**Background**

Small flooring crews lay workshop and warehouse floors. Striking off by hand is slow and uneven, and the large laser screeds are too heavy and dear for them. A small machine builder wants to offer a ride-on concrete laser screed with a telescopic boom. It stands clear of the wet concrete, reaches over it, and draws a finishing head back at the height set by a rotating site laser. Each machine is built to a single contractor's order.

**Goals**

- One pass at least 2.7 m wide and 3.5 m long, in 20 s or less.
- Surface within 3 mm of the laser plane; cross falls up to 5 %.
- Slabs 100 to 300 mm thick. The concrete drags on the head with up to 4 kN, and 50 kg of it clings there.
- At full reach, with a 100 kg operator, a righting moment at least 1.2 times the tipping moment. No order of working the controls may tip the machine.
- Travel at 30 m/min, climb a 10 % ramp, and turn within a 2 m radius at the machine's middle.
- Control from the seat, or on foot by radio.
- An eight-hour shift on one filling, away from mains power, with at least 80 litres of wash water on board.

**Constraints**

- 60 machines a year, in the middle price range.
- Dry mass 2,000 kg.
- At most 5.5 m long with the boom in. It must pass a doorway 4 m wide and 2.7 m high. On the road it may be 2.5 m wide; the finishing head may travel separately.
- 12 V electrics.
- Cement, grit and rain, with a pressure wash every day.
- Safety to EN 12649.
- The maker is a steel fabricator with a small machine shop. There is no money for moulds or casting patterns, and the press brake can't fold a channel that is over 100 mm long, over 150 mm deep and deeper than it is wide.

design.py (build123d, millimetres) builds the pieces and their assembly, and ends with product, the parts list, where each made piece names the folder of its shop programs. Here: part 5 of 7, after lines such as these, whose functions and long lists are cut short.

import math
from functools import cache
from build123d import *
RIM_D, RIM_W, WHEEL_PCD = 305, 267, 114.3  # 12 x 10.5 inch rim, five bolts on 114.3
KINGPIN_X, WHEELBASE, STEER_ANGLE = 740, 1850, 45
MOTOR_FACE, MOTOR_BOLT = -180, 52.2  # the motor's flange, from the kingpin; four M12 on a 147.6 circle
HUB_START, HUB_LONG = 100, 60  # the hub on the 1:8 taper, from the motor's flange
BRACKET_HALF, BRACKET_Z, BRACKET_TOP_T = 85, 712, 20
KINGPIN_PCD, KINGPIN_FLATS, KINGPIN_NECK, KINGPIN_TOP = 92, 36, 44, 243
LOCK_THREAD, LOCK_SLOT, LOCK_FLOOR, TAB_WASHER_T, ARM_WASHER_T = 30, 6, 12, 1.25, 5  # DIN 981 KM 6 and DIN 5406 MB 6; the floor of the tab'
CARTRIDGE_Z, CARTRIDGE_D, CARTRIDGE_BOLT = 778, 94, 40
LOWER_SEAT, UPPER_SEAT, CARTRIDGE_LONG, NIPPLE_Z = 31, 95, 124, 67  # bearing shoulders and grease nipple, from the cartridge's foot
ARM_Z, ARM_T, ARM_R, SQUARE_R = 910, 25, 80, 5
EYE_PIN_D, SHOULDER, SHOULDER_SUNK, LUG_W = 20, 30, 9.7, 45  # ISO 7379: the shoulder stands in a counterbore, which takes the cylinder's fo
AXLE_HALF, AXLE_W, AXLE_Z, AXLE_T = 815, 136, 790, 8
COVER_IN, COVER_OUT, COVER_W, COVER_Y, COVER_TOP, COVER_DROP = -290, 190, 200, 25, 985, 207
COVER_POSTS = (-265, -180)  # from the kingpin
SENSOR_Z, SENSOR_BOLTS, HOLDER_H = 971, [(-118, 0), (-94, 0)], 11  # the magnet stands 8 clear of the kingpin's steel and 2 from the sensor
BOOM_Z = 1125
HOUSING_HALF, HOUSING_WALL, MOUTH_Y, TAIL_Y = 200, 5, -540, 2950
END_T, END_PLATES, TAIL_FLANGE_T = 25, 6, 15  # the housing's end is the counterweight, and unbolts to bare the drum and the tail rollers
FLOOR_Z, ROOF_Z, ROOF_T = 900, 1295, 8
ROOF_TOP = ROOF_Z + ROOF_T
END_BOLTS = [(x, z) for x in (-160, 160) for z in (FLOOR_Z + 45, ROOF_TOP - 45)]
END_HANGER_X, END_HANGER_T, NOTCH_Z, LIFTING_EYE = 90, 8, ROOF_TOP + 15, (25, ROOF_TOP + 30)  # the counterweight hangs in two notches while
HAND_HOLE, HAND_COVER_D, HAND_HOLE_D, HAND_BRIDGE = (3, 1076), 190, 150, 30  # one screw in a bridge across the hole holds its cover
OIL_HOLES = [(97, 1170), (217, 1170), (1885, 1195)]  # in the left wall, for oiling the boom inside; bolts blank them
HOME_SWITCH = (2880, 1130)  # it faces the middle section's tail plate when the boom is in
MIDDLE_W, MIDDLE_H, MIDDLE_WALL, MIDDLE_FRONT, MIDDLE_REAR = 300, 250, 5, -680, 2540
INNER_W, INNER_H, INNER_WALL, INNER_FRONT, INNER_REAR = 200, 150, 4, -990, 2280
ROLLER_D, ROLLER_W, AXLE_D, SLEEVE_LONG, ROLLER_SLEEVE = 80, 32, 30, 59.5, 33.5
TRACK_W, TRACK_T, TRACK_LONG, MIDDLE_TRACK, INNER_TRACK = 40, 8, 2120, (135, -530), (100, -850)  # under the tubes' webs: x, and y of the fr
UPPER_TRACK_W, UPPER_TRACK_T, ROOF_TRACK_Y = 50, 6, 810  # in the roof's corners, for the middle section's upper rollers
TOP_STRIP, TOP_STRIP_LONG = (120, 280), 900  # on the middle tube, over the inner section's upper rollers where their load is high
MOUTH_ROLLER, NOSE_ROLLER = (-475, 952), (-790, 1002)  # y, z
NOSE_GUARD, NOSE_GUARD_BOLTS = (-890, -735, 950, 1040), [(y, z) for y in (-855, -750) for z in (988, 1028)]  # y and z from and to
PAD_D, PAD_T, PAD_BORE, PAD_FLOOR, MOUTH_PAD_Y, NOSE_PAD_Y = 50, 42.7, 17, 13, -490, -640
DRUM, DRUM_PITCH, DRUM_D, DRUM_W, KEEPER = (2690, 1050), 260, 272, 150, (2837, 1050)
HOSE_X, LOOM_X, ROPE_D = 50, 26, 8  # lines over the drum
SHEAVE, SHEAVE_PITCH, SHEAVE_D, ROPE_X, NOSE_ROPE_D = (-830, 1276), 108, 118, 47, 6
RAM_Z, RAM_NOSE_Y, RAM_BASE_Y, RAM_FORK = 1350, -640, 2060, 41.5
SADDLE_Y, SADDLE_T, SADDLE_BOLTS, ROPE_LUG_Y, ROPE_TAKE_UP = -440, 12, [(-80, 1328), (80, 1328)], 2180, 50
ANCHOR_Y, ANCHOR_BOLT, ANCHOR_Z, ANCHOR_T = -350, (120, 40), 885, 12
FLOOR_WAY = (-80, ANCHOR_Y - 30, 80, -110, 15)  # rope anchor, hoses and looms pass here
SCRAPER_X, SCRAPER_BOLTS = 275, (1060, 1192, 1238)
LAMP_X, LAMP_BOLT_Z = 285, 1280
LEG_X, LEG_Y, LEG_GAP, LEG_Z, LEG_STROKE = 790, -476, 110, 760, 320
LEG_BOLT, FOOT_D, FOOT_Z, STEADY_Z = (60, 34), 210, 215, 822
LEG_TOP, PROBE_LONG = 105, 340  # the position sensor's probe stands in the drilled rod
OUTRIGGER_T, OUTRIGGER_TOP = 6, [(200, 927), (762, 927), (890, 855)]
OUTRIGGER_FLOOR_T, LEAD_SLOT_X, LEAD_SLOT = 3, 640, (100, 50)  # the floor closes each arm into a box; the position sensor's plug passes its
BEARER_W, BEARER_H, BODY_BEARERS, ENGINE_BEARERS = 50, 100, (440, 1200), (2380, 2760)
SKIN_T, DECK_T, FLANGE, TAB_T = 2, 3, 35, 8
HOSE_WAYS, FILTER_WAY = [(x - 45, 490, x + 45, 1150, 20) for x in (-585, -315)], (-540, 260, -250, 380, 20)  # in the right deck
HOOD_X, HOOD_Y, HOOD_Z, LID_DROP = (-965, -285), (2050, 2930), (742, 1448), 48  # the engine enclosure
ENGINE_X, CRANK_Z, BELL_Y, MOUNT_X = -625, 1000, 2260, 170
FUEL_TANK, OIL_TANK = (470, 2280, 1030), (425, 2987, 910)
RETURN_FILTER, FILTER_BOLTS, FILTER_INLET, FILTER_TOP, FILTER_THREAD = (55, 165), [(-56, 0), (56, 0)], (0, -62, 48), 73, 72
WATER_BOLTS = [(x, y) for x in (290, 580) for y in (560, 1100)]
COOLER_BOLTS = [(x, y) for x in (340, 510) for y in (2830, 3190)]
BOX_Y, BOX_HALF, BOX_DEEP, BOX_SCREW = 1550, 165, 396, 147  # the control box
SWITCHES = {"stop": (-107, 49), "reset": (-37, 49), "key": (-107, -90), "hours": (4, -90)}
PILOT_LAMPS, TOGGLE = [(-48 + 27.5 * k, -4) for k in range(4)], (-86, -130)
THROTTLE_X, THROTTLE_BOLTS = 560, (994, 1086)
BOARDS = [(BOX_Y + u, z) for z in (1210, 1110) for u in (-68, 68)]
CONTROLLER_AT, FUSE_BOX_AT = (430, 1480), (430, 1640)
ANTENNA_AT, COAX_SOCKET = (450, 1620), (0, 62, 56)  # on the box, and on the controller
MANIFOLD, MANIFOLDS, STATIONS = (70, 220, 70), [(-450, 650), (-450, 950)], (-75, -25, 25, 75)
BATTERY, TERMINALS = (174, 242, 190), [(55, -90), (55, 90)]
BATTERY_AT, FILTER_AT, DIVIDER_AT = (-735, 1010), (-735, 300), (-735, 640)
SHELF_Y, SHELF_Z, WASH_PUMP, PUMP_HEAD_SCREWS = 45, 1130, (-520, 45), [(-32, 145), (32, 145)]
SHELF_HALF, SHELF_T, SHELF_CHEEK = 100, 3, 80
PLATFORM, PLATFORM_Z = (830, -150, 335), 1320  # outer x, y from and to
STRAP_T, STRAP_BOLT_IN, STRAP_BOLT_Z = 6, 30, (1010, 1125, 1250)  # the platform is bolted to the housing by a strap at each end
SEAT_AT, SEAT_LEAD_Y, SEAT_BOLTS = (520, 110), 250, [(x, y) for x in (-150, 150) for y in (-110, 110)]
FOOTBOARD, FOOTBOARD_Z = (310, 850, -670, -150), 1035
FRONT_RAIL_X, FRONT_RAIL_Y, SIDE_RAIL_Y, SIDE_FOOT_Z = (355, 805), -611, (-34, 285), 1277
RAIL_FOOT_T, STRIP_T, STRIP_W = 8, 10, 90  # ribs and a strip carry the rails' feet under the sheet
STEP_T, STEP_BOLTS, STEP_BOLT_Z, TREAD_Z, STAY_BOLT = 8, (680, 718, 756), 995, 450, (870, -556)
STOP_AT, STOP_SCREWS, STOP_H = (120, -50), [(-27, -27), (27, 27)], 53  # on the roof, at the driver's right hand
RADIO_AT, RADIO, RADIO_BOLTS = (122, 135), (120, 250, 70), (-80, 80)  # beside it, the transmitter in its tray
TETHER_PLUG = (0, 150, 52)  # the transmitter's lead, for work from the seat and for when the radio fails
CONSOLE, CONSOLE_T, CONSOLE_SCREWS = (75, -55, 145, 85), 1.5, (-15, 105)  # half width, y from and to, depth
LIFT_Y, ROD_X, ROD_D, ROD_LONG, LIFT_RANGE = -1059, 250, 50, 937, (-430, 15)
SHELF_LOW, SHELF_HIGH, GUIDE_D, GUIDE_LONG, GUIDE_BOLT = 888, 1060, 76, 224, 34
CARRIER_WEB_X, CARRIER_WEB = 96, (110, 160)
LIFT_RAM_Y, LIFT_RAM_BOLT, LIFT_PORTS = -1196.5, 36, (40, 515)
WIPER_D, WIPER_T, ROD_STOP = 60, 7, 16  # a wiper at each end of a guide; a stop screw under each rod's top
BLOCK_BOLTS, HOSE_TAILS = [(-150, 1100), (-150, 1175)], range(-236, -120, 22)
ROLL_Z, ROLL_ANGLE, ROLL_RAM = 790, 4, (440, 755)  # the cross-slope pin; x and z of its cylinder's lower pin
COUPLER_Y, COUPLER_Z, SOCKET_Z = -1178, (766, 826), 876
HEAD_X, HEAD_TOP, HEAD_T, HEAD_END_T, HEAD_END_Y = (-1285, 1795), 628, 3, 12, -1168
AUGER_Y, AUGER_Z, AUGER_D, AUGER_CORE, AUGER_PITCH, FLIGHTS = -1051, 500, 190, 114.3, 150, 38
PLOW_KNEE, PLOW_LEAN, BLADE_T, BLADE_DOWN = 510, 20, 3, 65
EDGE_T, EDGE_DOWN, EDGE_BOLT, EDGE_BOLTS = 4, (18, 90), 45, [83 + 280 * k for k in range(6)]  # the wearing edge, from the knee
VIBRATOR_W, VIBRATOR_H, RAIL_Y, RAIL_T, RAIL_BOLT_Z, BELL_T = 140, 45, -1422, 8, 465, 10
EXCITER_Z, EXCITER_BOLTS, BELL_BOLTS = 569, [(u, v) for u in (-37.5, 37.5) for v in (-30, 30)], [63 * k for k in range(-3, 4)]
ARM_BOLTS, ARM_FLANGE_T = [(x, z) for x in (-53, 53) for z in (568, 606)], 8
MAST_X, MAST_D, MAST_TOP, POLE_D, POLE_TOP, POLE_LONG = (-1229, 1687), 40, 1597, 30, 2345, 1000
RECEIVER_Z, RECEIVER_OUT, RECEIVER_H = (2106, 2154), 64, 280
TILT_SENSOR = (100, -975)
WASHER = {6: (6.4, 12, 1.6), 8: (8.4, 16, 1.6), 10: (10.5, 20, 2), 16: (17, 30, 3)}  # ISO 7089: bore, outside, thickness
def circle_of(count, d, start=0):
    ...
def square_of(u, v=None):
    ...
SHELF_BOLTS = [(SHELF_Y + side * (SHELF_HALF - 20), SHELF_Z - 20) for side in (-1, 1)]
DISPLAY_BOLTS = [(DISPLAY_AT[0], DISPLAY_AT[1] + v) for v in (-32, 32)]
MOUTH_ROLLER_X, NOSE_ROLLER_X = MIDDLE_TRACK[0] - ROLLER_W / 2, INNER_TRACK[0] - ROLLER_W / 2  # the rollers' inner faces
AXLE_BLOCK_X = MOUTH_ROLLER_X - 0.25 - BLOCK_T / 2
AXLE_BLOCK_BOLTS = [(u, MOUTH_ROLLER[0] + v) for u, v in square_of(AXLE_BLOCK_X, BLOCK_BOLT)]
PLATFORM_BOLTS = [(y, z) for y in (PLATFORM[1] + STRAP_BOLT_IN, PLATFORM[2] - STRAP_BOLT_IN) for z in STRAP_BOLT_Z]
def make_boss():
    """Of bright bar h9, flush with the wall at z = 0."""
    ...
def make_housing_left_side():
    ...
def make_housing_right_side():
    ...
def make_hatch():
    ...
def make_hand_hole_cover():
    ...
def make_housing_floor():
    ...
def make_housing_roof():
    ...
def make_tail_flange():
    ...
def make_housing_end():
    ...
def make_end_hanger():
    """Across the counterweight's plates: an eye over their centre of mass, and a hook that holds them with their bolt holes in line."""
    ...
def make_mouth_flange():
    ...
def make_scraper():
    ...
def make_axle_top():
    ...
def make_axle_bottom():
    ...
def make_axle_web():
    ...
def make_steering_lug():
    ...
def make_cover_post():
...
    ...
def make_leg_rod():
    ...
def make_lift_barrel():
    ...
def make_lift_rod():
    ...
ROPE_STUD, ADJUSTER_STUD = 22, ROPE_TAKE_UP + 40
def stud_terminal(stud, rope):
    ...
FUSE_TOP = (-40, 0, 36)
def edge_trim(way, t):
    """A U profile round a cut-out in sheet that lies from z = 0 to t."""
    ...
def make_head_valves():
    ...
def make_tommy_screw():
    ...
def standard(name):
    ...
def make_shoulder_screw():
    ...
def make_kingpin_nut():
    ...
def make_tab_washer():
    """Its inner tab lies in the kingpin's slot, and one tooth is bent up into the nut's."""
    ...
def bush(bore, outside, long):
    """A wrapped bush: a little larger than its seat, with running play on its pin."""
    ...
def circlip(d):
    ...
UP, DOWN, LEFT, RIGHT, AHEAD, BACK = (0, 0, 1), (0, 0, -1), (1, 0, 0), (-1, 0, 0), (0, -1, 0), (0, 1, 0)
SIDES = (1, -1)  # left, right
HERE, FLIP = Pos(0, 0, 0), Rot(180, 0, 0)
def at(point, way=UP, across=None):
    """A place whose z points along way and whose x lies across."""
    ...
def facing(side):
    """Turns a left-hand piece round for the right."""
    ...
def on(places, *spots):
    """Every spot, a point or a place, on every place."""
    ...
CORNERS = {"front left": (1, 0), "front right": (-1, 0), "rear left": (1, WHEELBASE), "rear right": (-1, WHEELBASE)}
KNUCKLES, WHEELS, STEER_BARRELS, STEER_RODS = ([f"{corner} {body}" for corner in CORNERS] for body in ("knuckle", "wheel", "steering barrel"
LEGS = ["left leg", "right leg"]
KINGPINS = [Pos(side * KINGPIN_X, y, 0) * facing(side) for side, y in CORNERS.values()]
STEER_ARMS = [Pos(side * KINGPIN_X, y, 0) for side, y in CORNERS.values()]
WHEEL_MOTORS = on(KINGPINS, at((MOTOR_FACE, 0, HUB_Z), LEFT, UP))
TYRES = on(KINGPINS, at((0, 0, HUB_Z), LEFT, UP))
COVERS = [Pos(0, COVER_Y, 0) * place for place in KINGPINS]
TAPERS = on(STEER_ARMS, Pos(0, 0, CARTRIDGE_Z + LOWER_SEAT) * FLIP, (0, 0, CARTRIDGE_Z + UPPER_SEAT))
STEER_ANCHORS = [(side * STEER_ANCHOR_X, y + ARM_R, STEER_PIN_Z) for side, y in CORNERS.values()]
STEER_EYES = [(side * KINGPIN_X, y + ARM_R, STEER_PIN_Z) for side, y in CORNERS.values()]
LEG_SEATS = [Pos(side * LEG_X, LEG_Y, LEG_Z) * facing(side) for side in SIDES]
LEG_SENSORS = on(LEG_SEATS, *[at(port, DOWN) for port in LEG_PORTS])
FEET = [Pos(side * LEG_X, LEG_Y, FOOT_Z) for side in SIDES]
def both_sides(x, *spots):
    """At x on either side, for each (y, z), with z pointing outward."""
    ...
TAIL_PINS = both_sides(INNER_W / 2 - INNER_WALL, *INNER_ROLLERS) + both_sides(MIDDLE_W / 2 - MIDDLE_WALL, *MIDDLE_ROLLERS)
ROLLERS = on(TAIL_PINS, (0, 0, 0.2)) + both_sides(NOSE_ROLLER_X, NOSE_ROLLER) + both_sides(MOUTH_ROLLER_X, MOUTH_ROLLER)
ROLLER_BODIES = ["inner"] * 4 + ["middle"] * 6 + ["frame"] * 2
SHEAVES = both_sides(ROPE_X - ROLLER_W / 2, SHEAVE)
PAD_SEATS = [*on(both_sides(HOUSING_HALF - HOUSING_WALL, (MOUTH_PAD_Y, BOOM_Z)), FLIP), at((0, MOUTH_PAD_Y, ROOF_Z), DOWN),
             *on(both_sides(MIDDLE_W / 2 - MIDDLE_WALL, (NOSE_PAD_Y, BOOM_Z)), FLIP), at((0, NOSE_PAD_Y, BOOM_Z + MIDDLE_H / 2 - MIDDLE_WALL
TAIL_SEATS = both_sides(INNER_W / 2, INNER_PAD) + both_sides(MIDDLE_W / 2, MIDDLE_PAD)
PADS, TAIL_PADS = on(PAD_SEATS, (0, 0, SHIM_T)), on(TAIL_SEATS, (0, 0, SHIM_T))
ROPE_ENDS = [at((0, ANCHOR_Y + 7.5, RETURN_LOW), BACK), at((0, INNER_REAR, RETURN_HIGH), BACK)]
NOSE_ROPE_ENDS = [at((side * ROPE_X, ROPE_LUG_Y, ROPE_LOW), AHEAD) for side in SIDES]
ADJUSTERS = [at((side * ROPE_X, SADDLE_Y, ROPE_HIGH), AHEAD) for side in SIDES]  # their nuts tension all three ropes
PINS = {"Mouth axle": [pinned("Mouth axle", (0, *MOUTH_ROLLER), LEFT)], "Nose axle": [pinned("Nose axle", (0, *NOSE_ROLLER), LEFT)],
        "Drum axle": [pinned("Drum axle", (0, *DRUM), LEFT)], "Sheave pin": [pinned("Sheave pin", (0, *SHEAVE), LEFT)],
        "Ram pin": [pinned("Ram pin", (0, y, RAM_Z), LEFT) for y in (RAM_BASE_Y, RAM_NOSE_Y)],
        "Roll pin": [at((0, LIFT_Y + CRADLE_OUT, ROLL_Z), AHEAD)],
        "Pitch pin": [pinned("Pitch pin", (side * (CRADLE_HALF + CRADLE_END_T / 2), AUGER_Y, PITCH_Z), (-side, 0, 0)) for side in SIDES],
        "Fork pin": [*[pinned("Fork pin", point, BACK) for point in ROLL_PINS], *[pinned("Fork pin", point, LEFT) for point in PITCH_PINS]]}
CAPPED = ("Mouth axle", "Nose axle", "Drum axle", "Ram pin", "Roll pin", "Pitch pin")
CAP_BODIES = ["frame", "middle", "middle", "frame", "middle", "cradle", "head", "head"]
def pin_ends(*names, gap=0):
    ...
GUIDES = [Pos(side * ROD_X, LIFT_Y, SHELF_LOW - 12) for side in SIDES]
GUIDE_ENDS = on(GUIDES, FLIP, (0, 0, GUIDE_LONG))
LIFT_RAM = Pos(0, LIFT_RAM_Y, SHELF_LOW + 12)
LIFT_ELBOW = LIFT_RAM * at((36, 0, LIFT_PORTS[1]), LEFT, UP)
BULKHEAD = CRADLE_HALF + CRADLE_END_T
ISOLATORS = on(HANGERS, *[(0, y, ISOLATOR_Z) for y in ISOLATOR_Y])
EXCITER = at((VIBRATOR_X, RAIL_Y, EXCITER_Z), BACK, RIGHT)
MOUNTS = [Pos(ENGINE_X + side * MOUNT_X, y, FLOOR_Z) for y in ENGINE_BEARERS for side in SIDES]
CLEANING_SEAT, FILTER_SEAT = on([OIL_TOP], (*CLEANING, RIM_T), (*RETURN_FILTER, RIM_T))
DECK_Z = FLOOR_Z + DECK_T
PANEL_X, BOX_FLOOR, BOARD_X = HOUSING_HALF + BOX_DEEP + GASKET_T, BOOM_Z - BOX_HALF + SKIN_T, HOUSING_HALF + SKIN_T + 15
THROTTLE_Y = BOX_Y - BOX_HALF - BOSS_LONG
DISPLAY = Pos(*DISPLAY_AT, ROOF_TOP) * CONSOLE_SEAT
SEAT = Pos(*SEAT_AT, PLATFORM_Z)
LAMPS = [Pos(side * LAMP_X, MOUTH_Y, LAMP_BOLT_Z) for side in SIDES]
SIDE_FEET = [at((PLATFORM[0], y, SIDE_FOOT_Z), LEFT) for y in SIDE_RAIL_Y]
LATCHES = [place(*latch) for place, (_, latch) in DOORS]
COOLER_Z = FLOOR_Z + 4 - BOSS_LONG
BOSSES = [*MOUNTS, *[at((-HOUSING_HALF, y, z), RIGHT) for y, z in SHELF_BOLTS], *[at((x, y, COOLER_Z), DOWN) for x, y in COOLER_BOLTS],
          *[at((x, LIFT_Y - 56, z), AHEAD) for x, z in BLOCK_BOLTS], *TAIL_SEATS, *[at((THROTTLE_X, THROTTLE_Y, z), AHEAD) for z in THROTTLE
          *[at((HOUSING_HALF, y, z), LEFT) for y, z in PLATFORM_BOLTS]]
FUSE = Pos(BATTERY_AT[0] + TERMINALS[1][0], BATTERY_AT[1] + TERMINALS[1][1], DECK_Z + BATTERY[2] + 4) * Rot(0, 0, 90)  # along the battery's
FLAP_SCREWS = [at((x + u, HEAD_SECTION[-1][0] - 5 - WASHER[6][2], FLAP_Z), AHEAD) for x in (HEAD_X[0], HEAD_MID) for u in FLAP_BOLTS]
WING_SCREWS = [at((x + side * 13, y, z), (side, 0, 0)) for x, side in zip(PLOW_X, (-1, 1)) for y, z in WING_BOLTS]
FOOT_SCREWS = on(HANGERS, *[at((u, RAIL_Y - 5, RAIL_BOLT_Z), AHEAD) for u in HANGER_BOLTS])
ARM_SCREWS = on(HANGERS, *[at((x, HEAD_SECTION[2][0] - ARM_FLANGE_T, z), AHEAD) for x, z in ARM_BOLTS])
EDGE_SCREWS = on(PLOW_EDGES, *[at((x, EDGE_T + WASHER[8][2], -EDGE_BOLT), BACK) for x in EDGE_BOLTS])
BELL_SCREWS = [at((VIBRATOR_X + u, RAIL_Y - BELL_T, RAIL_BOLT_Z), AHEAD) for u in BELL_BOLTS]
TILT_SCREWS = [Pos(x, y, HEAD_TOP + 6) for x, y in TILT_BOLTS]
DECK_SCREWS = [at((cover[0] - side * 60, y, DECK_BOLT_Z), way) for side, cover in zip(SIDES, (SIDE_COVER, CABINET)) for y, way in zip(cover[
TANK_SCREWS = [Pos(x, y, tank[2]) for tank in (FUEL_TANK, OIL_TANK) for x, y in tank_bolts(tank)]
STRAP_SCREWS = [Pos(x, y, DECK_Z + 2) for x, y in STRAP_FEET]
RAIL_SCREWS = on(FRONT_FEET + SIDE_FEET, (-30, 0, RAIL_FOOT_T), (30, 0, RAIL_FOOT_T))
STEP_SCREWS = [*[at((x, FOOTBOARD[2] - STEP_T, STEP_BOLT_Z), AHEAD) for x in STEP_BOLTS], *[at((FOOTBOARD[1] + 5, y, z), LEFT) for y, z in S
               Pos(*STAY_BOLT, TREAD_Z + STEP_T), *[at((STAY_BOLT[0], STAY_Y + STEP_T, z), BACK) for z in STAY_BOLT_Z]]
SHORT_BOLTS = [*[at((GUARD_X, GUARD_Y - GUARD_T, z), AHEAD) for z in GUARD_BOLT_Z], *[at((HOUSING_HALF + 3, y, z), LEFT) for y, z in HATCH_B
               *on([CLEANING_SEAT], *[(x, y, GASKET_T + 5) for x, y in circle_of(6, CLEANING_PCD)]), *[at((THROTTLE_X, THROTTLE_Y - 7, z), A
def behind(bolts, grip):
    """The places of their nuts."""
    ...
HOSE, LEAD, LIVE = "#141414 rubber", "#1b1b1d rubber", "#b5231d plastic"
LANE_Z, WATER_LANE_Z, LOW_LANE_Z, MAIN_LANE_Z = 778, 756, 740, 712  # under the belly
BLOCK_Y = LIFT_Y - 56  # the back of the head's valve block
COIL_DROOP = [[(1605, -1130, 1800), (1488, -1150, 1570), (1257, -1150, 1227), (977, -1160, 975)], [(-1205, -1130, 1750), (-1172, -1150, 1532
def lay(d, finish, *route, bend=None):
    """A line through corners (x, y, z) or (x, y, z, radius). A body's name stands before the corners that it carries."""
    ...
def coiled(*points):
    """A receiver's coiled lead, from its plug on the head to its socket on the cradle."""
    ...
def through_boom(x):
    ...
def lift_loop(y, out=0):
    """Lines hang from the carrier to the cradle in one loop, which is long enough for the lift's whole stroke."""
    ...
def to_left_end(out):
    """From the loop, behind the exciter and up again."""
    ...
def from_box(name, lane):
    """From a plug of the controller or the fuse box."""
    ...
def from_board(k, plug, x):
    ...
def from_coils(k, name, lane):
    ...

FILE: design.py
def leads():
    minus, plus = [(BATTERY_AT[0] + u, BATTERY_AT[1] + v, DECK_Z + BATTERY[2] + 20) for u, v in TERMINALS]
    fused = tuple((FUSE * Pos(*FUSE_TOP)).position)
    valve_x, plug_z, socket = MANIFOLDS[0][0], DECK_Z + MANIFOLD[2] + 80, (COUPLER_Y, SOCKET_Z)
    under_console = [tuple((DISPLAY * Pos(0, 70, z)).position) for z in (-50, CONSOLE[3] - 45)]
    bypass, gland = (DIVIDER_AT[0], DIVIDER_AT[1] - 100), ROOF_TOP + 22
    tether, coax = [tuple((Pos(*unit) * Pos(*plug)).position) for unit, plug in (((*RADIO_AT, ROOF_TOP + SKIN_T), TETHER_PLUG), ((*CONTROLLER_AT, BOX_FLOOR), COAX_SOCKET))]
    lines = [
        lay(12, LIVE, plus, (*plus[:2], 1160), (-600, 1125, 1160), (-600, 1125, 770), (-150, 1260, 770), (-150, 2110, LANE_Z), (-800, 2110, 800), (-800, 2200, 1030), (-790, BELL_Y + 170, 1030)),
        lay(12, LEAD, minus, (*minus[:2], 1160), (-610, 945, 1160), (-610, 1090, 1000), (-610, 1090, 770), (-130, 1240, 770), (-130, 2190, LANE_Z), (-430, 2190, 810), (-430, 2200, 1060), (-500, 2210, 1060), (-515, BELL_Y, 1060)),
        lay(10, LIVE, *from_box("plus", 130), (130, 1110, LANE_Z), (-575, 1110, 830), (-575, 1110, 1210), (*fused[:2], 1210), fused),
        lay(10, LEAD, *from_box("minus", 142), (142, 1085, LANE_Z), (-570, 1075, 830), (-570, 1075, 1185), (*minus[:2], 1185), minus),
        lay(12, LEAD, *from_box("engine", 150), (150, 2020, LANE_Z), (-150, 2300, 765), (-350, 2300, 800), (-350, 2310, 1150), (-380, 2365, 1150), (ENGINE_X + 110, 2365, 1150)),
        lay(7, LEAD, (THROTTLE_X + 16, THROTTLE_Y - 24, THROTTLE_BOLTS[0] + 14), (THROTTLE_X + 16, THROTTLE_Y - 24, 760), (120, 1500, 760), (120, 2020, 760), (-150, 2280, 750), (-330, 2280, 800), (-330, 2290, 1190),
            (-380, 2365, 1190), (ENGINE_X + 110, 2365, 1190), bend=60),
        lay(8, LIVE, (ENGINE_X - 160, BELL_Y + 340, CRANK_Z + 190), (ENGINE_X - 160, BELL_Y + 260, CRANK_Z + 190), (ENGINE_X - 150, BELL_Y + 260, CRANK_Z + 75)),
        lay(7, LEAD, *from_box("fan", 170), (170, 2700, LANE_Z), (250, 2900, 725), (300, 3010, 725), (380, 3010, 725)),
        lay(7, LEAD, *from_box("seat", 215), (215, SEAT_LEAD_Y, LANE_Z), (215, SEAT_LEAD_Y, 1200), (SEAT_AT[0], SEAT_LEAD_Y, 1240), (SEAT_AT[0], SEAT_LEAD_Y, PLATFORM_Z + 10)),
        lay(7, LEAD, *from_box("display", 226), (226, -178, LANE_Z), (215, -178, 1340), *under_console),
        lay(7, LEAD, *from_box("stop", 237), (237, -163, LANE_Z), (237, -163, gland), (192, -150, gland), (194, STOP_AT[1], gland), (STOP_AT[0] + 50, STOP_AT[1], gland)),
        lay(7, LEAD, *from_box("transmitter", 248), (248, 356, LANE_Z), (218, 356, 880), (218, 356, tether[2]), (tether[0], 356, tether[2]), tether),
        lay(5, LEAD, (*ANTENNA_AT, BOOM_Z + BOX_HALF - 14), (*ANTENNA_AT, 1190), (*coax[:2], 1090), coax),
        lay(5, LEAD, *from_box("boom home", -185), (-185, 2100, LANE_Z), (-260, 2300, LANE_Z), (-260, 2300, HOME_SWITCH[1]), (-260, *HOME_SWITCH), (-HOUSING_HALF - 34, *HOME_SWITCH)),
        lay(5, LEAD, *from_coils(3, "divider", 58), (58, bypass[1], LANE_Z), (-290, bypass[1], 800), (-290, bypass[1], 1130), (*bypass, 1130), (*bypass, DECK_Z + 160)),
        lay(12, LEAD, *from_coils(2, "head valves", -LOOM_X), (-LOOM_X, -250, LANE_Z), (-LOOM_X, -250, RETURN_LOW), *through_boom(-LOOM_X),
            (-LOOM_X, -900, BOOM_Z), (-LOOM_X, -1060, 1152), (-LOOM_X - 10, -1160, 1152), (-110, -1160, 1152)),
        lay(12, LEAD, *from_box("head bus", LOOM_X), (LOOM_X, -250, LANE_Z), (LOOM_X, -250, RETURN_LOW), *through_boom(LOOM_X), (LOOM_X, -900, BOOM_Z), (LOOM_X, -1050, 1098), (0, -1148, 1098), (-110, -1148, 1098)),
        lay(6, LEAD, "inner", (-250, BLOCK_Y - 50, 1100), (-280, BLOCK_Y - 50, 1100), (-280, -1262, 1200), *lift_loop(-1268, -8), (TILT_SENSOR[0], -1235, 655), "head", (TILT_SENSOR[0], -1080, 648),
            (TILT_SENSOR[0], TILT_SENSOR[1] - 22, 648), bend=60)]
    for k, (corner, (side, y)) in enumerate(CORNERS.items()):
        lane, way, sensor_z = side * (105 - 8 * (k // 2)), 1 if y == 0 else -1, SENSOR_Z + 6.5
        lines.append(lay(5, LEAD, *from_box(corner, lane), (lane, y + way * 85, LANE_Z), (side * 230, y + way * 85, 800), (side * 230, y + way * 85, sensor_z), (side * 300, y - 30, sensor_z),
                         (side * 680, y - 30, sensor_z), (side * 700, y, sensor_z), (side * (KINGPIN_X - 13), y, sensor_z)))
    for n, (side, hand) in enumerate(zip(SIDES, ("left", "right"))):
        x, lane, mast, fork = valve_x + side * 63, 70 + 18 * n, MAST_X[1 - n], (side * 560, LEG_Y + 25, 680)
        bore, rod_side = [tuple((place * Pos(0, 0, 55)).position) for place in LEG_SENSORS[2 * n:2 * n + 2]]
        stroke = tuple((LEG_SEATS[n] * Pos(-28, 0, LEG_TOP + 19)).position)
        onward = [(90, -1302, 590), (-190, -1302, 575), (-400, -1235, 700), (-440, -1200, SOCKET_Z)] if n else [*to_left_end(30), (375, -1200, SOCKET_Z)]
        lines += [
            lay(12, LEAD, *from_coils(n, hand + " valves", lane), (lane, 1120 - 18 * n, LANE_Z), (-300, 1120 - 18 * n, 800), (-300, 1120 - 18 * n, 1100), (x, 1090, 1100), (x, MANIFOLDS[0][1] - 40, 1100)),
            *[lay(5, LEAD, (x, y + v + 35, 1094), (x, y + v, 1085), (x, y + v, plug_z)) for _, y in MANIFOLDS for v in STATIONS],
            lay(6, LEAD, *from_box(hand + " lamp", side * 160), (side * 160, -330, LANE_Z), (side * 215, -390, 830), (side * 215, -390, 1000), (side * 225, -470, 1300), (side * (LAMP_X - 6), -470, 1360), (side * (LAMP_X - 6), MOUTH_Y + 34, 1360)),
            lay(7, LEAD, *from_box(hand + " leg", side * 146), (side * 146, -300, LANE_Z), (side * 260, LEG_Y + 25, 730), (side * 480, LEG_Y + 25, 680), fork),
            lay(5, LEAD, fork, (side * 620, LEG_Y + 25, 680), (side * 660, LEG_Y, 540), (*bore[:2], 540), bore),
            lay(5, LEAD, fork, (side * 595, LEG_Y + 25, 665), (side * 640, LEG_Y + 25, 565), (*rod_side[:2], 565), rod_side),
            lay(5, LEAD, fork, (side * LEAD_SLOT_X, LEG_Y + 30, 690), (side * LEAD_SLOT_X, LEG_Y + 10, 760), (side * LEAD_SLOT_X, LEG_Y + 10, stroke[2]), (side * 720, *stroke[1:]), stroke),
            lay(7, LEAD, "inner", (-250, BLOCK_Y - 25, 1130 + 20 * n), (-295, BLOCK_Y - 25, 1130 + 20 * n), (-295, -1290, 1215 + 10 * n), *lift_loop(-1302, 30 - 38 * n), *onward,
                (side * 500, *socket), (side * (BULKHEAD - 26), *socket), bend=80),
            coiled((mast, AUGER_Y - RECEIVER_OUT, RECEIVER_Z[1 - n] - RECEIVER_H / 2 - 45), *COIL_DROOP[n], (side * (BULKHEAD + 75), *socket))]
    floor = BOX_FLOOR
    lines += [lay(6, LEAD, *from_board(k, "supply", 330), (375, FUSE_BOX_AT[1] - 36 + 16 * k, 1095), (375, FUSE_BOX_AT[1] - 36 + 16 * k, floor + 84)) for k in range(len(BOARDS))]
    lines += [lay(5, LEAD, *from_board(k, "bus", 345), (365, CONTROLLER_AT[1] - 30 + 20 * k, 1050), (365, CONTROLLER_AT[1] - 30 + 20 * k, floor + 42)) for k in range(len(BOARDS))]
    lines += [lay(6, LEAD, (PANEL_X - 40, BOX_Y + u, BOOM_Z + v), (530, BOX_Y + u, BOOM_Z + v), (500, FUSE_BOX_AT[1] - 36 + 20 * k, 1100), (500, FUSE_BOX_AT[1] - 36 + 20 * k, floor + 84)) for k, (u, v) in enumerate(SWITCHES.values())]
    lines += [lay(3, LEAD, (PANEL_X - 22, BOX_Y + u, BOOM_Z + v), (545, BOX_Y + u, BOOM_Z + v), (540, BOX_Y + u, 1060), (513, CONTROLLER_AT[1] + 40 - 15 * k, 1045), (513, CONTROLLER_AT[1] + 40 - 15 * k, floor + 42))
              for k, (u, v) in enumerate((*PILOT_LAMPS, TOGGLE))]
    lines += [lay(10, LEAD, *from_board(3, "coils", 410), (410, FUSE_BOX_AT[1], floor + 84)), lay(5, LEAD, *from_board(3, "coils", 262), *from_board(2, "coils", 262)[::-1])]
    return [*lines, lay(8, LEAD, (CONTROLLER_AT[0], CONTROLLER_AT[1] + 70, floor + 25), (FUSE_BOX_AT[0], FUSE_BOX_AT[1] - 50, floor + 25))]


# Assembly

# Standard parts that serve in several places: each use, with its places and the bodies that share them
COMMON = {
    "Short bolt": ("ISO4017 M8x16", {
        "Short bolt": (SHORT_BOLTS, ["head"] + ["frame"] * 6),
        "Platform bolt": ([at((HOUSING_HALF + STRAP_T, y, z), LEFT) for y, z in PLATFORM_BOLTS], "frame"),
        "Cover bolt": (on(COVERS, *[(x, 0, COVER_TOP) for x in COVER_POSTS]), "frame"),
        "Scraper bolt": ([at((side * SCRAPER_X, MOUTH_Y - 15, z), AHEAD) for side in SIDES for z in SCRAPER_BOLTS], "frame"),
        "Isolator bolt": (on(ISOLATORS, (0, 0, 45)), "head"),
        "Cooler bolt": ([at((x, y, COOLER_Z - 4), DOWN) for x, y in COOLER_BOLTS], "frame"),
        "Deck unit bolt": ([at((x, y, FLOOR_Z), DOWN) for x, y in MANIFOLD_FEET + UNIT_FEET], "frame"),
        "Wash pump bolt": (on([Pos(*WASH_PUMP, SHELF_Z - SHELF_T)], *[at((x, y, 0), DOWN) for x, y in square_of(60, 55)]), "frame"),
        "Seat bolt": (on([SEAT], *[at((x, y, -4), DOWN) for x, y in SEAT_BOLTS]), "frame")}),
    "Bolt M6x10": ("ISO4017 M6x10", {
        "Lid bolt": ([Pos(x, y, HOOD_Z[1] + 1 + SKIN_T) for x, y in LID_BOLTS], "frame"),
        "Tongue bolt": (on(LATCHES, at((0, 0, -22), DOWN)), "frame"),
        "Console bolt": (on([DISPLAY], *[(side * 22, 0, CONSOLE_T) for side in SIDES]), "frame")}),
    "Bolt M6x12": ("ISO4017 M6x12", {
        "Sensor bolt": (on(KINGPINS, *[(x, y, FLOOR_Z + 3) for x, y in SENSOR_BOLTS]), "frame"),
        "Deck bolt": (DECK_SCREWS, "frame"),
        "Strap bolt": (STRAP_SCREWS, "frame"),
        "Controller bolt": ([at((x, y, BOOM_Z - BOX_HALF), DOWN) for x, y in BOX_FEET], "frame"),
        "Display bolt": ([Pos(x, y, ROOF_TOP + 6) for x, y in DISPLAY_BOLTS] + [Pos(RADIO_AT[0], RADIO_AT[1] + v, ROOF_TOP + SKIN_T) for v in RADIO_BOLTS], "frame")}),
    "Bolt M8x12": ("ISO4017 M8x12", {
        "Nose guard bolt": (both_sides(NOSE_GUARD_X, *NOSE_GUARD_BOLTS), "middle"),
        "Enclosure bolt": ([at((x, y, z), way) for y in ENGINE_BEARERS for x, z, way in zip(HOOD_X, TAB_BOLT_Z, (RIGHT, LEFT))], "frame"),
        "Water tank bolt": ([at((x, y, FLOOR_Z), DOWN) for x, y in WATER_BOLTS], "frame"),
        "Shelf bolt": ([at((-HOUSING_HALF - SHELF_T, y, z), RIGHT) for y, z in SHELF_BOLTS], "frame"),
        "Blanking bolt": ([at((HOUSING_HALF, y, z), LEFT) for y, z in OIL_HOLES], "frame"),
        "Lamp bolt": (on(LAMPS, at((0, 4, 0), BACK)), "frame")}),
    "Bolt M8x20": ("ISO4017 M8x20", {
        "Block bolt": ([at((x, y, FLOOR_Z), DOWN) for x, y in AXLE_BLOCK_BOLTS], "frame"),
        "Exciter bolt": (on([EXCITER], *[at((x, y, -BELL_T), DOWN) for x, y in EXCITER_BOLTS]), "head"),
        "Engine bolt": (on(MOUNTS, (0, 0, 52)), "frame"),
        "Tank bolt": (TANK_SCREWS + on([FILTER_SEAT], *[(x, y, 11) for x, y in FILTER_BOLTS]), "frame")}),
    "Nut M6": ("ISO10511 M6", {
        "Flap nut": (behind(FLAP_SCREWS, WASHER[6][2] + 5 + HEAD_T), "head"),
        "Tilt sensor nut": (behind(TILT_SCREWS, 6 + HEAD_T), "head"),
        "Deck nut": (behind(DECK_SCREWS, SKIN_T + DECK_T), "frame"),
        "Strap nut": (behind(STRAP_SCREWS, 2 + DECK_T), "frame")}),
    "Nut M8": ("ISO10511 M8", {
        "Head nut": (behind(ARM_SCREWS, ARM_FLANGE_T + HEAD_T) + behind(EDGE_SCREWS, WASHER[8][2] + EDGE_T + BLADE_T), "head"),
        "Tank nut": (behind(TANK_SCREWS, 10), "frame"),
        "Rail nut": (behind(RAIL_SCREWS[:4], RAIL_FOOT_T + 4 + STRIP_T) + behind(RAIL_SCREWS[4:], 2 * RAIL_FOOT_T + 4), "frame")}),

    "Nut M10": ("ISO10511 M10", {
        "Plow wing nut": (behind(WING_SCREWS, 13), "head"),
        "Foot nut": (behind(FOOT_SCREWS, 5), "head"),
        "Bell nut": (behind(BELL_SCREWS, BELL_T + RAIL_T), "head"),
        "Step nut": (behind(STEP_SCREWS[:3], STEP_T + 4) + behind(STEP_SCREWS[3:5], 5 + 4) + behind(STEP_SCREWS[5:6], 2 * STEP_T) + behind(STEP_SCREWS[6:], STEP_T + OUTRIGGER_T), "frame")}),
}
PLACED, USES, BODIES, ROOMS, STANDARD = {}, {}, {"frame": []}, {}, {}


def fit(name, piece, places=HERE, bodies="frame"):
    """The copies of a piece. Several bodies share them in turn."""
    places = [places] if isinstance(places, Location) else places
    bodies = [bodies] if isinstance(bodies, str) else bodies
    PLACED[name] = {f"{name}-{k + 1}": place for k, place in enumerate(places)}
    ROOMS[name] = piece
    for k, copy in enumerate(PLACED[name]):
        BODIES.setdefault(bodies[k * len(bodies) // len(places)], []).append(copy)
    return [place * piece for place in places]


def fasten(name, size, places, bodies="frame"):
    STANDARD[name] = size
    return fit(name, standard(size), places, bodies)


def fasten_common(name):
    size, uses = COMMON[name]
    places, owners = [], []
    for use, (spots, bodies) in uses.items():
        bodies = [bodies] if isinstance(bodies, str) else bodies
        USES[use] = [f"{name}-{len(places) + k + 1}" for k in range(len(spots))]
        places += spots
        owners += [bodies[k * len(bodies) // len(spots)] for k in range(len(spots))]
    return fasten(name, size, places, owners)


if __name__ == "__main__":
    assembly = Compound(children=[
        *fit("Housing floor", make_housing_floor(), Pos(0, 0, FLOOR_Z)),  # Housing floor
        *fit("Housing left side", make_housing_left_side(), Pos(HOUSING_HALF - HOUSING_WALL, 0, 0)),  # Housing left side
        *fit("Housing right side", make_housing_right_side(), Pos(-HOUSING_HALF, 0, 0)),  # Housing right side
        *fit("Housing roof", make_housing_roof(), Pos(0, 0, ROOF_Z)),  # Housing roof
        *fit("Roof track", make_roof_track(), [Pos(side * (HOUSING_HALF - HOUSING_WALL - UPPER_TRACK_W / 2), ROOF_TRACK_Y, ROOF_Z) for side in SIDES]),  # Roof track
        *fit("Tail flange", make_tail_flange(), Pos(0, TAIL_Y, 0)),  # Tail flange
        *fit("Housing end", make_housing_end(), [Pos(0, TAIL_Y + TAIL_FLANGE_T + k * END_T, 0) for k in range(END_PLATES)]),  # Housing end
        *fit("End hanger", make_end_hanger(), [Pos(side * END_HANGER_X, 0, 0) for side in SIDES]),  # End hanger
        *fasten("End bolt", "ISO4017 M16x170", [at((x, TAIL_Y + TAIL_FLANGE_T + END_PLATES * END_T, z), BACK) for x, z in END_BOLTS]),  # End bolt
        *fit("Hatch", make_hatch(), Pos(HOUSING_HALF, 0, 0)),  # Hatch
        *fit("Hand hole cover", make_hand_hole_cover(), at((HOUSING_HALF, *HAND_HOLE), LEFT)),  # Hand hole cover
        *fit("Tommy screw", make_tommy_screw(), at((HOUSING_HALF + 3, *HAND_HOLE), LEFT)),  # Tommy screw
        *fit("Home switch", make_home_switch(), at((-HOUSING_HALF, *HOME_SWITCH), RIGHT)),  # Home switch
        *fit("Mouth flange", make_mouth_flange(), Pos(0, MOUTH_Y, 0)),  # Mouth flange
        *fit("Axle top", make_axle_top(), [Pos(0, y, FLOOR_Z - AXLE_T) for y in (0, WHEELBASE)]),  # Axle top
        *fit("Axle web", make_axle_web(), [Pos(0, y + side * (AXLE_W / 2 - 10), AXLE_Z + AXLE_T) for y in (0, WHEELBASE) for side in SIDES]),  # Axle web
        *fit("Axle bottom", make_axle_bottom(), [Pos(0, y, AXLE_Z) for y in (0, WHEELBASE)]),  # Axle bottom
        *fit("Steering lug", make_steering_lug(), [Pos(x, y, FLOOR_Z) for x, y, _ in STEER_ANCHORS]),  # Steering lug
        *fit("Cover post", make_cover_post(), on(COVERS, *[(x, 0, FLOOR_Z) for x in COVER_POSTS])),  # Cover post
        *fit("Outrigger plate", make_outrigger_plate(), [Pos(0, LEG_Y + side * (LEG_GAP + OUTRIGGER_T) / 2, 0) for side in SIDES]),  # Outrigger plate
        *fit("Leg plate", make_leg_plate(), on(LEG_SEATS, (0, 0, 0), (0, 0, 75))),  # Leg plate
        *fit("Outrigger lid", make_outrigger_lid(), [Pos(0, LEG_Y, 0) * facing(side) for side in SIDES]),  # Outrigger lid
        *fit("Outrigger floor", make_outrigger_floor(), [Pos(0, LEG_Y, 0) * facing(side) for side in SIDES]),  # Outrigger floor
        *fit("Body bearer", make_body_bearer(), [Pos(0, y, FLOOR_Z - BEARER_H / 2) for y in BODY_BEARERS]),  # Body bearer
        *fit("Front engine bearer", make_front_engine_bearer(), Pos(0, ENGINE_BEARERS[0], FLOOR_Z - BEARER_H / 2)),  # Front engine bearer
        *fit("Rear engine bearer", make_rear_engine_bearer(), Pos(0, ENGINE_BEARERS[1], FLOOR_Z - BEARER_H / 2)),  # Rear engine bearer
        *fit("Enclosure tab", make_enclosure_tab(), on([Pos(0, y, FLOOR_Z) for y in ENGINE_BEARERS], Pos(HOOD_X[0] + SKIN_T + TAB_T / 2, 0, 0) * FLIP, (HOOD_X[1] - SKIN_T - TAB_T / 2, 0, 0))),  # Enclosure tab
        *fit("Right deck", make_right_deck()),  # Right deck
        *fit("Left deck", make_left_deck()),  # Left deck
        *fit("Fuel shelf", make_fuel_shelf()),  # Fuel shelf
        *fit("Shelf gusset", make_shelf_gusset(), Pos(0, FUEL_TANK[1] - 303, 0)),  # Shelf gusset
        *fit("Oil tray", make_oil_tray()),  # Oil tray
        *fit("Platform", make_platform()),  # Platform
        *fit("Platform gusset", make_platform_gusset(), [Pos(0, y, 0) for y in (PLATFORM[1] + 5.5, PLATFORM[2] - 5.5)]),  # Platform gusset
        *fit("Platform strap", make_platform_strap(), [Pos(HOUSING_HALF + STRAP_T / 2, y, 0) * facing(side) for y, side in zip(PLATFORM[1:], SIDES)]),  # Platform strap
        *fit("Platform rib", make_platform_rib(), [Pos(0, y, 0) for y in SIDE_RAIL_Y]),  # Platform rib
        *fit("Foot backing", make_rail_foot(), on(SIDE_FEET, (0, 0, -4 - RAIL_FOOT_T))),  # Foot backing
        *fit("Footboard stay", make_footboard_stay(), [Pos(x, 0, 0) for x in (420, 720)]),  # Footboard stay
        *fit("Footboard", make_footboard()),  # Footboard
        *fit("Footboard strip", make_footboard_strip(), Pos(0, 0, FOOTBOARD_Z - 4)),  # Footboard strip
        *fit("Step stay", make_step_stay()),  # Step stay
        *fit("Ram lug", make_ram_lug(), [Pos(side * (RAM_FORK / 2 + 5), RAM_BASE_Y, 0) for side in SIDES]),  # Ram lug
        *fit("Ram saddle", make_ram_saddle(), Pos(0, SADDLE_Y, 0)),  # Ram saddle
        *fit("Saddle cap", make_saddle_cap(), Pos(0, SADDLE_Y + SADDLE_T, 0)),  # Saddle cap
        *fit("Boss", make_boss(), BOSSES, ["frame"] * 5 + ["inner"] * 2 + ["middle"] + ["frame"] * 4),  # Boss
        *fit("Floor trim", edge_trim(FLOOR_WAY, HOUSING_WALL), Pos(0, 0, FLOOR_Z)),  # Floor trim
        *fit("Hose way trim", edge_trim(HOSE_WAYS[0], DECK_T), [Pos(way[0] - HOSE_WAYS[0][0], 0, FLOOR_Z) for way in HOSE_WAYS]),  # Hose way trim
        *fit("Filter way trim", edge_trim(FILTER_WAY, DECK_T), Pos(0, 0, FLOOR_Z)),  # Filter way trim
        *fit("Cartridge", make_cartridge(), on(KINGPINS, (0, 0, CARTRIDGE_Z))),  # Cartridge
        *fasten("Cartridge screw", "ISO4762 M8x20", on(KINGPINS, *[at((x, y, CARTRIDGE_Z), DOWN) for x, y in square_of(CARTRIDGE_BOLT)])),  # Cartridge screw
        *fit("Taper cup", make_taper_cup(), TAPERS),  # Taper cup
        *fit("Taper cone", make_taper_cone(), TAPERS, KNUCKLES),  # Taper cone
        *fit("Cone spacer", make_cone_spacer(), on(KINGPINS, (0, 0, CARTRIDGE_Z + LOWER_SEAT)), KNUCKLES),  # Cone spacer
        *fit("Kingpin seal", make_kingpin_seal(), on(KINGPINS, (0, 0, CARTRIDGE_Z), Pos(0, 0, CARTRIDGE_Z + CARTRIDGE_LONG) * FLIP)),  # Kingpin seal
        *fit("Seal sleeve", make_seal_sleeve(), on(KINGPINS, (0, 0, ARM_Z - SEAL_SLEEVE)), KNUCKLES),  # Seal sleeve
        *fit("Grease nipple", make_grease_nipple(), on(KINGPINS, at((CARTRIDGE_D / 2, 0, CARTRIDGE_Z + NIPPLE_Z), LEFT))),  # Grease nipple
        *fit("Kingpin", make_kingpin(), on(KINGPINS, (0, 0, BRACKET_Z)), KNUCKLES),  # Kingpin
        *fasten("Kingpin bolt", "ISO4017 M12x35", on(KINGPINS, *[at((x, y, BRACKET_Z), DOWN) for x, y in circle_of(6, KINGPIN_PCD)]), KNUCKLES),  # Kingpin bolt
        *fit("Bracket top", make_bracket_top(), on(KINGPINS, (0, 0, BRACKET_Z)), KNUCKLES),  # Bracket top
        *fit("Motor plate", make_motor_plate(), on(KINGPINS, (MOTOR_FACE, 0, 0)), KNUCKLES),  # Motor plate
        *fit("Bracket side", make_bracket_side(), on(KINGPINS, (0, BRACKET_HALF + 4, 0), (0, -BRACKET_HALF - 4, 0)), KNUCKLES),  # Bracket side
        *fit("Steering arm", make_steering_arm(), on(STEER_ARMS, (0, 0, ARM_Z)), KNUCKLES),  # Steering arm
        *fit("Arm washer", make_arm_washer(), on(KINGPINS, (0, 0, ARM_Z + ARM_T)), KNUCKLES),  # Arm washer
        *fit("Tab washer", make_tab_washer(), on(KINGPINS, (0, 0, ARM_Z + ARM_T + ARM_WASHER_T)), KNUCKLES),  # Tab washer
        *fit("Kingpin nut", make_kingpin_nut(), on(KINGPINS, (0, 0, ARM_Z + ARM_T + ARM_WASHER_T + TAB_WASHER_T)), KNUCKLES),  # Kingpin nut
        *fit("Magnet holder", make_magnet_holder(), on(KINGPINS, (0, 0, BRACKET_Z + KINGPIN_TOP)), KNUCKLES),  # Magnet holder
        *fasten("Sensor magnet", "MAGNET 10x3", on(KINGPINS, (0, 0, BRACKET_Z + KINGPIN_TOP + HOLDER_H - 3)), KNUCKLES),  # Sensor magnet
        *fit("Sensor bracket", make_sensor_bracket(), KINGPINS),  # Sensor bracket
        *fit("Angle sensor", make_angle_sensor(), on(KINGPINS, (0, 0, SENSOR_Z))),  # Angle sensor
        *fit("Steering barrel", ram_barrel(STEER_RAM), [at(point, AHEAD, (side, 0, 0)) for point, (side, _) in zip(STEER_ANCHORS, CORNERS.values())], STEER_BARRELS),  # Steering barrel
        *fit("Steering rod", ram_rod(STEER_RAM), [at(point, AHEAD, (side, 0, 0)) for point, (side, _) in zip(STEER_EYES, CORNERS.values())], STEER_RODS),  # Steering rod
        *fit("Shoulder screw", make_shoulder_screw(), [Pos(x, y, ARM_Z + ARM_T - SHOULDER_SUNK) for x, y, _ in STEER_ANCHORS + STEER_EYES], ["frame"] * 4 + KNUCKLES),  # Shoulder screw
        *fit("Steering cover A", make_steering_cover_a(), COVERS[::3]),  # Steering cover A
        *fit("Steering cover B", make_steering_cover_b(), COVERS[1:3]),  # Steering cover B
        *fit("Cover wall", make_cover_wall(), [place * Pos(0, side * (COVER_W - SKIN_T) / 2, 0) for place, side in zip(COVERS, (-1, 1, 1, -1))]),  # Cover wall
        *fit("Wheel motor", make_wheel_motor(), WHEEL_MOTORS, KNUCKLES),  # Wheel motor
        *fit("Wheel motor shaft", make_wheel_motor_shaft(), WHEEL_MOTORS, WHEELS),  # Wheel motor shaft
        *fasten("Wheel motor screw", "ISO4762 M12x45", on(WHEEL_MOTORS, *[at((x, y, -30), DOWN) for x, y in square_of(MOTOR_BOLT)]), KNUCKLES),  # Wheel motor screw
        *fit("Wheel hub", make_wheel_hub(), on(WHEEL_MOTORS, (0, 0, HUB_START)), WHEELS),  # Wheel hub
        *fasten("Hub nut", "ISO10511 M24x1.5", on(WHEEL_MOTORS, (0, 0, HUB_START + HUB_LONG)), WHEELS),  # Hub nut
        *fit("Hub cap", make_hub_cap(), on(WHEEL_MOTORS, (0, 0, HUB_START + HUB_LONG)), WHEELS),  # Hub cap
        *fit("Rim", make_rim(), TYRES, WHEELS),  # Rim
        *fit("Tyre", make_tyre(), TYRES, WHEELS),  # Tyre
        *fasten("Wheel bolt", "ISO4017 M12x20", on(TYRES, *[(x, y, DISC_Z + 5) for x, y in circle_of(5, WHEEL_PCD)]), WHEELS),  # Wheel bolt
        *fit("Leg barrel", make_leg_barrel(), LEG_SEATS),  # Leg barrel
        *fit("Leg rod", make_leg_rod(), LEG_SEATS, LEGS),  # Leg rod
        *fasten("Leg bolt", "ISO4017 M10x30", on(LEG_SEATS, *[at((x, y, -16), DOWN) for x, y in square_of(*LEG_BOLT)])),  # Leg bolt
        *fasten("Steady screw", "ISO4017 M12x20", on(LEG_SEATS, *[at((0, side * (85 / 2 + 20), STEADY_Z - LEG_Z), (0, side, 0)) for side in SIDES])),  # Steady screw
        *fit("Pressure sensor", make_pressure_sensor(), LEG_SENSORS),  # Pressure sensor
        *fit("Position sensor", make_position_sensor(), on(LEG_SEATS, (0, 0, LEG_TOP))),  # Position sensor
        *fit("Foot", make_foot(), FEET, LEGS),  # Foot
        *fit("Foot boss", make_foot_boss(), on(FEET, (0, 0, 10)), LEGS),  # Foot boss
        *fit("Middle tube", make_middle_tube(), Pos(0, 0, BOOM_Z), "middle"),  # Middle tube
        *fit("Track", make_track(), [Pos(side * x, y, BOOM_Z - high / 2) for (x, y), high in ((MIDDLE_TRACK, MIDDLE_H), (INNER_TRACK, INNER_H)) for side in SIDES], ["middle", "inner"]),  # Track
        *fit("Top strip", make_top_strip(), [Pos(side * TOP_STRIP[0], TOP_STRIP[1], BOOM_Z + MIDDLE_H / 2) for side in SIDES], "middle"),  # Top strip
        *fit("Nose plate", make_nose_plate(), [Pos(side * (MIDDLE_W / 2 + 5), 0, 0) for side in SIDES], "middle"),  # Nose plate
        *fit("Nose guard", make_nose_guard(), Pos(0, 0, NOSE_GUARD[2]) * Rot(0, 180, 0), "middle"),  # Nose guard
        *fit("Nose bridge", make_nose_bridge(), Pos(0, 0, BOOM_Z + MIDDLE_H / 2), "middle"),  # Nose bridge
        *fit("Nose lug", make_nose_lug(), [Pos(side * (RAM_FORK / 2 + 5), 0, 0) for side in SIDES], "middle"),  # Nose lug
        *fit("Sheave keeper", make_sheave_keeper(), at((0, *SHEAVE_KEEPER), LEFT), "middle"),  # Sheave keeper
        *fit("Middle tail plate", make_middle_tail_plate(), [Pos(side * (MIDDLE_W / 2 - MIDDLE_WALL - 5), 0, 0) for side in SIDES], "middle"),  # Middle tail plate
        *fit("Inner tube", make_inner_tube(), Pos(0, 0, BOOM_Z), "inner"),  # Inner tube
        *fit("Inner tail plate", make_inner_tail_plate(), [Pos(side * (INNER_W / 2 - INNER_WALL - 5), 0, 0) for side in SIDES], "inner"),  # Inner tail plate
        *fit("Rope lug", make_rope_lug(), [Pos(side * ROPE_X, ROPE_LUG_Y, BOOM_Z + INNER_H / 2) for side in SIDES], "inner"),  # Rope lug
        *fit("Rope bar", make_rope_bar(), Pos(0, INNER_REAR, BOOM_Z), "inner"),  # Rope bar
        *fit("Anchor rail", make_anchor_rail(), [Pos(0, ANCHOR_Y, (FLOOR_Z + ANCHOR_Z) / 2) * Rot(0, turn, 0) for turn in (0, 180)]),  # Anchor rail
        *fit("Anchor plate", make_anchor_plate(), Pos(0, ANCHOR_Y, ANCHOR_Z)),  # Anchor plate
        *fit("Anchor lug", make_anchor_lug(), Pos(0, ANCHOR_Y, 0)),  # Anchor lug
        *fasten("Anchor bolt", "ISO4017 M10x25", [at((x, ANCHOR_Y + y, ANCHOR_Z - ANCHOR_T), DOWN) for x, y in square_of(*ANCHOR_BOLT)]),  # Anchor bolt
        *fit("Rope end", stud_terminal(ROPE_STUD, ROPE_D), ROPE_ENDS, ["frame", "inner"]),  # Rope end
        *fit("Nose rope end", stud_terminal(ROPE_STUD, NOSE_ROPE_D), NOSE_ROPE_ENDS, "inner"),  # Nose rope end
        *fit("Rope adjuster", stud_terminal(ADJUSTER_STUD, NOSE_ROPE_D), on(ADJUSTERS, (0, 0, ROPE_TAKE_UP + 6))),  # Rope adjuster
        *fasten("Rope jam nut", "ISO4035 M12", ADJUSTERS),  # Rope jam nut
        *fasten("Rope nut", "ISO10511 M12", behind(ADJUSTERS, SADDLE_T)),  # Rope nut
        *fit("Roller", make_roller(), ROLLERS, ROLLER_BODIES),  # Roller
        *fit("Roller bush", bush(AXLE_D, 34, 30), [*on(ROLLERS + SHEAVES, (0, 0, 1)), *both_sides(DRUM_W / 2 - 31, DRUM)], ROLLER_BODIES + ["middle"] * 4),  # Roller bush
        *fit("Roller pin", make_roller_pin(), TAIL_PINS, ["inner", "middle"]),  # Roller pin
        *fasten("Roller nut", "ISO10511 M20", behind(TAIL_PINS, 10), ["inner", "middle"]),  # Roller nut
        *fit("Sheave", make_sheave(), SHEAVES, "middle"),  # Sheave
        *fit("Drum", make_drum(), at((0, *DRUM), LEFT), "middle"),  # Drum
        *fit("Drum keeper", make_drum_keeper(), at((0, *KEEPER), LEFT), "middle"),  # Drum keeper
        *fit("Sleeve", make_sleeve(), [*both_sides(DRUM_W / 2 + 0.25, DRUM), at((0, LIFT_RAM_Y + 15.3, ROLL_Z), BACK)], ["middle", "middle", "lift frame"]),  # Sleeve
        *fit("Roller sleeve", make_roller_sleeve(), both_sides(NOSE_ROLLER_X + ROLLER_W + 0.25, NOSE_ROLLER), "middle"),  # Roller sleeve
        *fit("Mouth sleeve", make_mouth_sleeve(), both_sides(MOUTH_ROLLER_X + ROLLER_W + 0.25, MOUTH_ROLLER)),  # Mouth sleeve
        *fit("Axle block", make_axle_block(), [Pos(side * AXLE_BLOCK_X, MOUTH_ROLLER[0], 0) for side in SIDES]),  # Axle block
        *fit("Nose sleeve", make_nose_sleeve(), at((0.25 - NOSE_ROLLER_X, *NOSE_ROLLER), LEFT), "middle"),  # Nose sleeve
        *fit("Mouth axle", make_mouth_axle(), PINS["Mouth axle"]),  # Mouth axle
        *fit("Nose axle", make_nose_axle(), PINS["Nose axle"], "middle"),  # Nose axle
        *fit("Drum axle", make_drum_axle(), PINS["Drum axle"], "middle"),  # Drum axle
        *fit("Sheave pin", make_sheave_pin(), PINS["Sheave pin"], "middle"),  # Sheave pin
        *fit("Ram pin", make_ram_pin(), PINS["Ram pin"], ["frame", "middle"]),  # Ram pin
        *fit("Sheave circlip", circlip(30), pin_ends("Sheave pin", gap=0.25), "middle"),  # Sheave circlip
        *fit("Pin cap", make_pin_cap(), pin_ends(*CAPPED), CAP_BODIES),  # Pin cap
        *fasten("Pin bolt", "ISO4017 M10x20", pin_ends(*CAPPED, gap=CAP_T) + [at((x, SADDLE_Y + SADDLE_T + 8, z), BACK) for x, z in SADDLE_BOLTS], CAP_BODIES + ["frame"] * 2),  # Pin bolt
        *fit("Mouth pad", make_mouth_pad(), PADS, ["frame", "middle"]),  # Mouth pad
        *fit("Pad shim", make_pad_shim(), PAD_SEATS + TAIL_SEATS, ["frame"] * 3 + ["middle"] * 3 + ["inner"] * 2 + ["middle"] * 2),  # Pad shim
        *fasten("Pad bolt", "ISO4017 M8x25", behind(PAD_SEATS[:2] + PAD_SEATS[5:], HOUSING_WALL), ["frame", "frame", "middle"]),  # Pad bolt
        *fasten("Long pad bolt", "ISO4017 M8x35", [Pos(0, MOUTH_PAD_Y, ROOF_TOP), *both_sides(MIDDLE_W / 2 + 10, (NOSE_PAD_Y, BOOM_Z))], ["frame", "middle", "middle"]),  # Long pad bolt
        *fit("Tail pad", make_tail_pad(), TAIL_PADS, ["inner", "middle"]),  # Tail pad
        *fasten("Tail pad washer", "ISO7089 M8", on(TAIL_PADS, (0, 0, PAD_FLOOR)), ["inner", "middle"]),  # Tail pad washer
        *fasten("Tail pad screw", "ISO4762 M8x25", on(TAIL_PADS, (0, 0, PAD_FLOOR + WASHER[8][2])), ["inner", "middle"]),  # Tail pad screw
        *fit("Boom barrel", ram_barrel(BOOM_RAM), at((0, RAM_BASE_Y, RAM_Z), UP, AHEAD), "boom barrel"),  # Boom barrel
        *fit("Boom rod", ram_rod(BOOM_RAM), at((0, RAM_NOSE_Y, RAM_Z), UP, AHEAD), "boom rod"),  # Boom rod
        *fit("Scraper", make_scraper(), [Pos(0, MOUTH_Y - 12.5, 0) * facing(side) for side in SIDES]),  # Scraper
        *fit("Carrier back", make_carrier_back(), Pos(0, INNER_FRONT, 0), "inner"),  # Carrier back
        *fit("Lower shelf", make_lower_shelf(), Pos(0, LIFT_Y, SHELF_LOW), "inner"),  # Lower shelf
        *fit("Upper shelf", make_upper_shelf(), Pos(0, LIFT_Y, SHELF_HIGH), "inner"),  # Upper shelf
        *fit("Carrier web", make_carrier_web(), [Pos(side * CARRIER_WEB_X, INNER_FRONT - 10, z) for z in (SHELF_LOW + 12, SHELF_HIGH + 10) for side in SIDES], "inner"),  # Carrier web
        *fit("Carrier front", make_carrier_front(), Pos(0, LIFT_Y - 51, 0), "inner"),  # Carrier front
        *fit("Carrier cap", make_carrier_cap(), Pos(0, INNER_FRONT, 0), "inner"),  # Carrier cap
        *fit("Guide tube", make_guide_tube(), GUIDES, "inner"),  # Guide tube
        *fit("Guide bush", bush(ROD_D + 0.06, 55, 40), on(GUIDE_ENDS, (0, 0, -WIPER_T - 41)), "inner"),  # Guide bush
        *fit("Wiper", make_wiper(), GUIDE_ENDS, "inner"),  # Wiper
        *fasten("Guide screw", "ISO4762 M8x25", on(GUIDES, *[at((x, y, 0), DOWN) for x, y in square_of(GUIDE_BOLT)]), "inner"),  # Guide screw
        *fit("Lift barrel", make_lift_barrel(), LIFT_RAM, "inner"),  # Lift barrel
        *fit("Lift rod", make_lift_rod(), at((0, LIFT_RAM_Y, ROLL_Z), LEFT, DOWN), "lift frame"),  # Lift rod
        *fasten("Lift screw", "ISO4762 M8x25", on([LIFT_RAM], *[(x, y, 12) for x, y in square_of(LIFT_RAM_BOLT)]), "inner"),  # Lift screw
        *fit("Hose elbow", make_hose_elbow(), LIFT_ELBOW, "inner"),  # Hose elbow
        *fit("Head valves", make_head_valves(), Pos(0, LIFT_Y - 56, 0), "inner"),  # Head valves
        *fasten("Head valve screw", "ISO4762 M8x80", [at((x, LIFT_Y - 126, z), AHEAD) for x, z in BLOCK_BOLTS], "inner"),  # Head valve screw
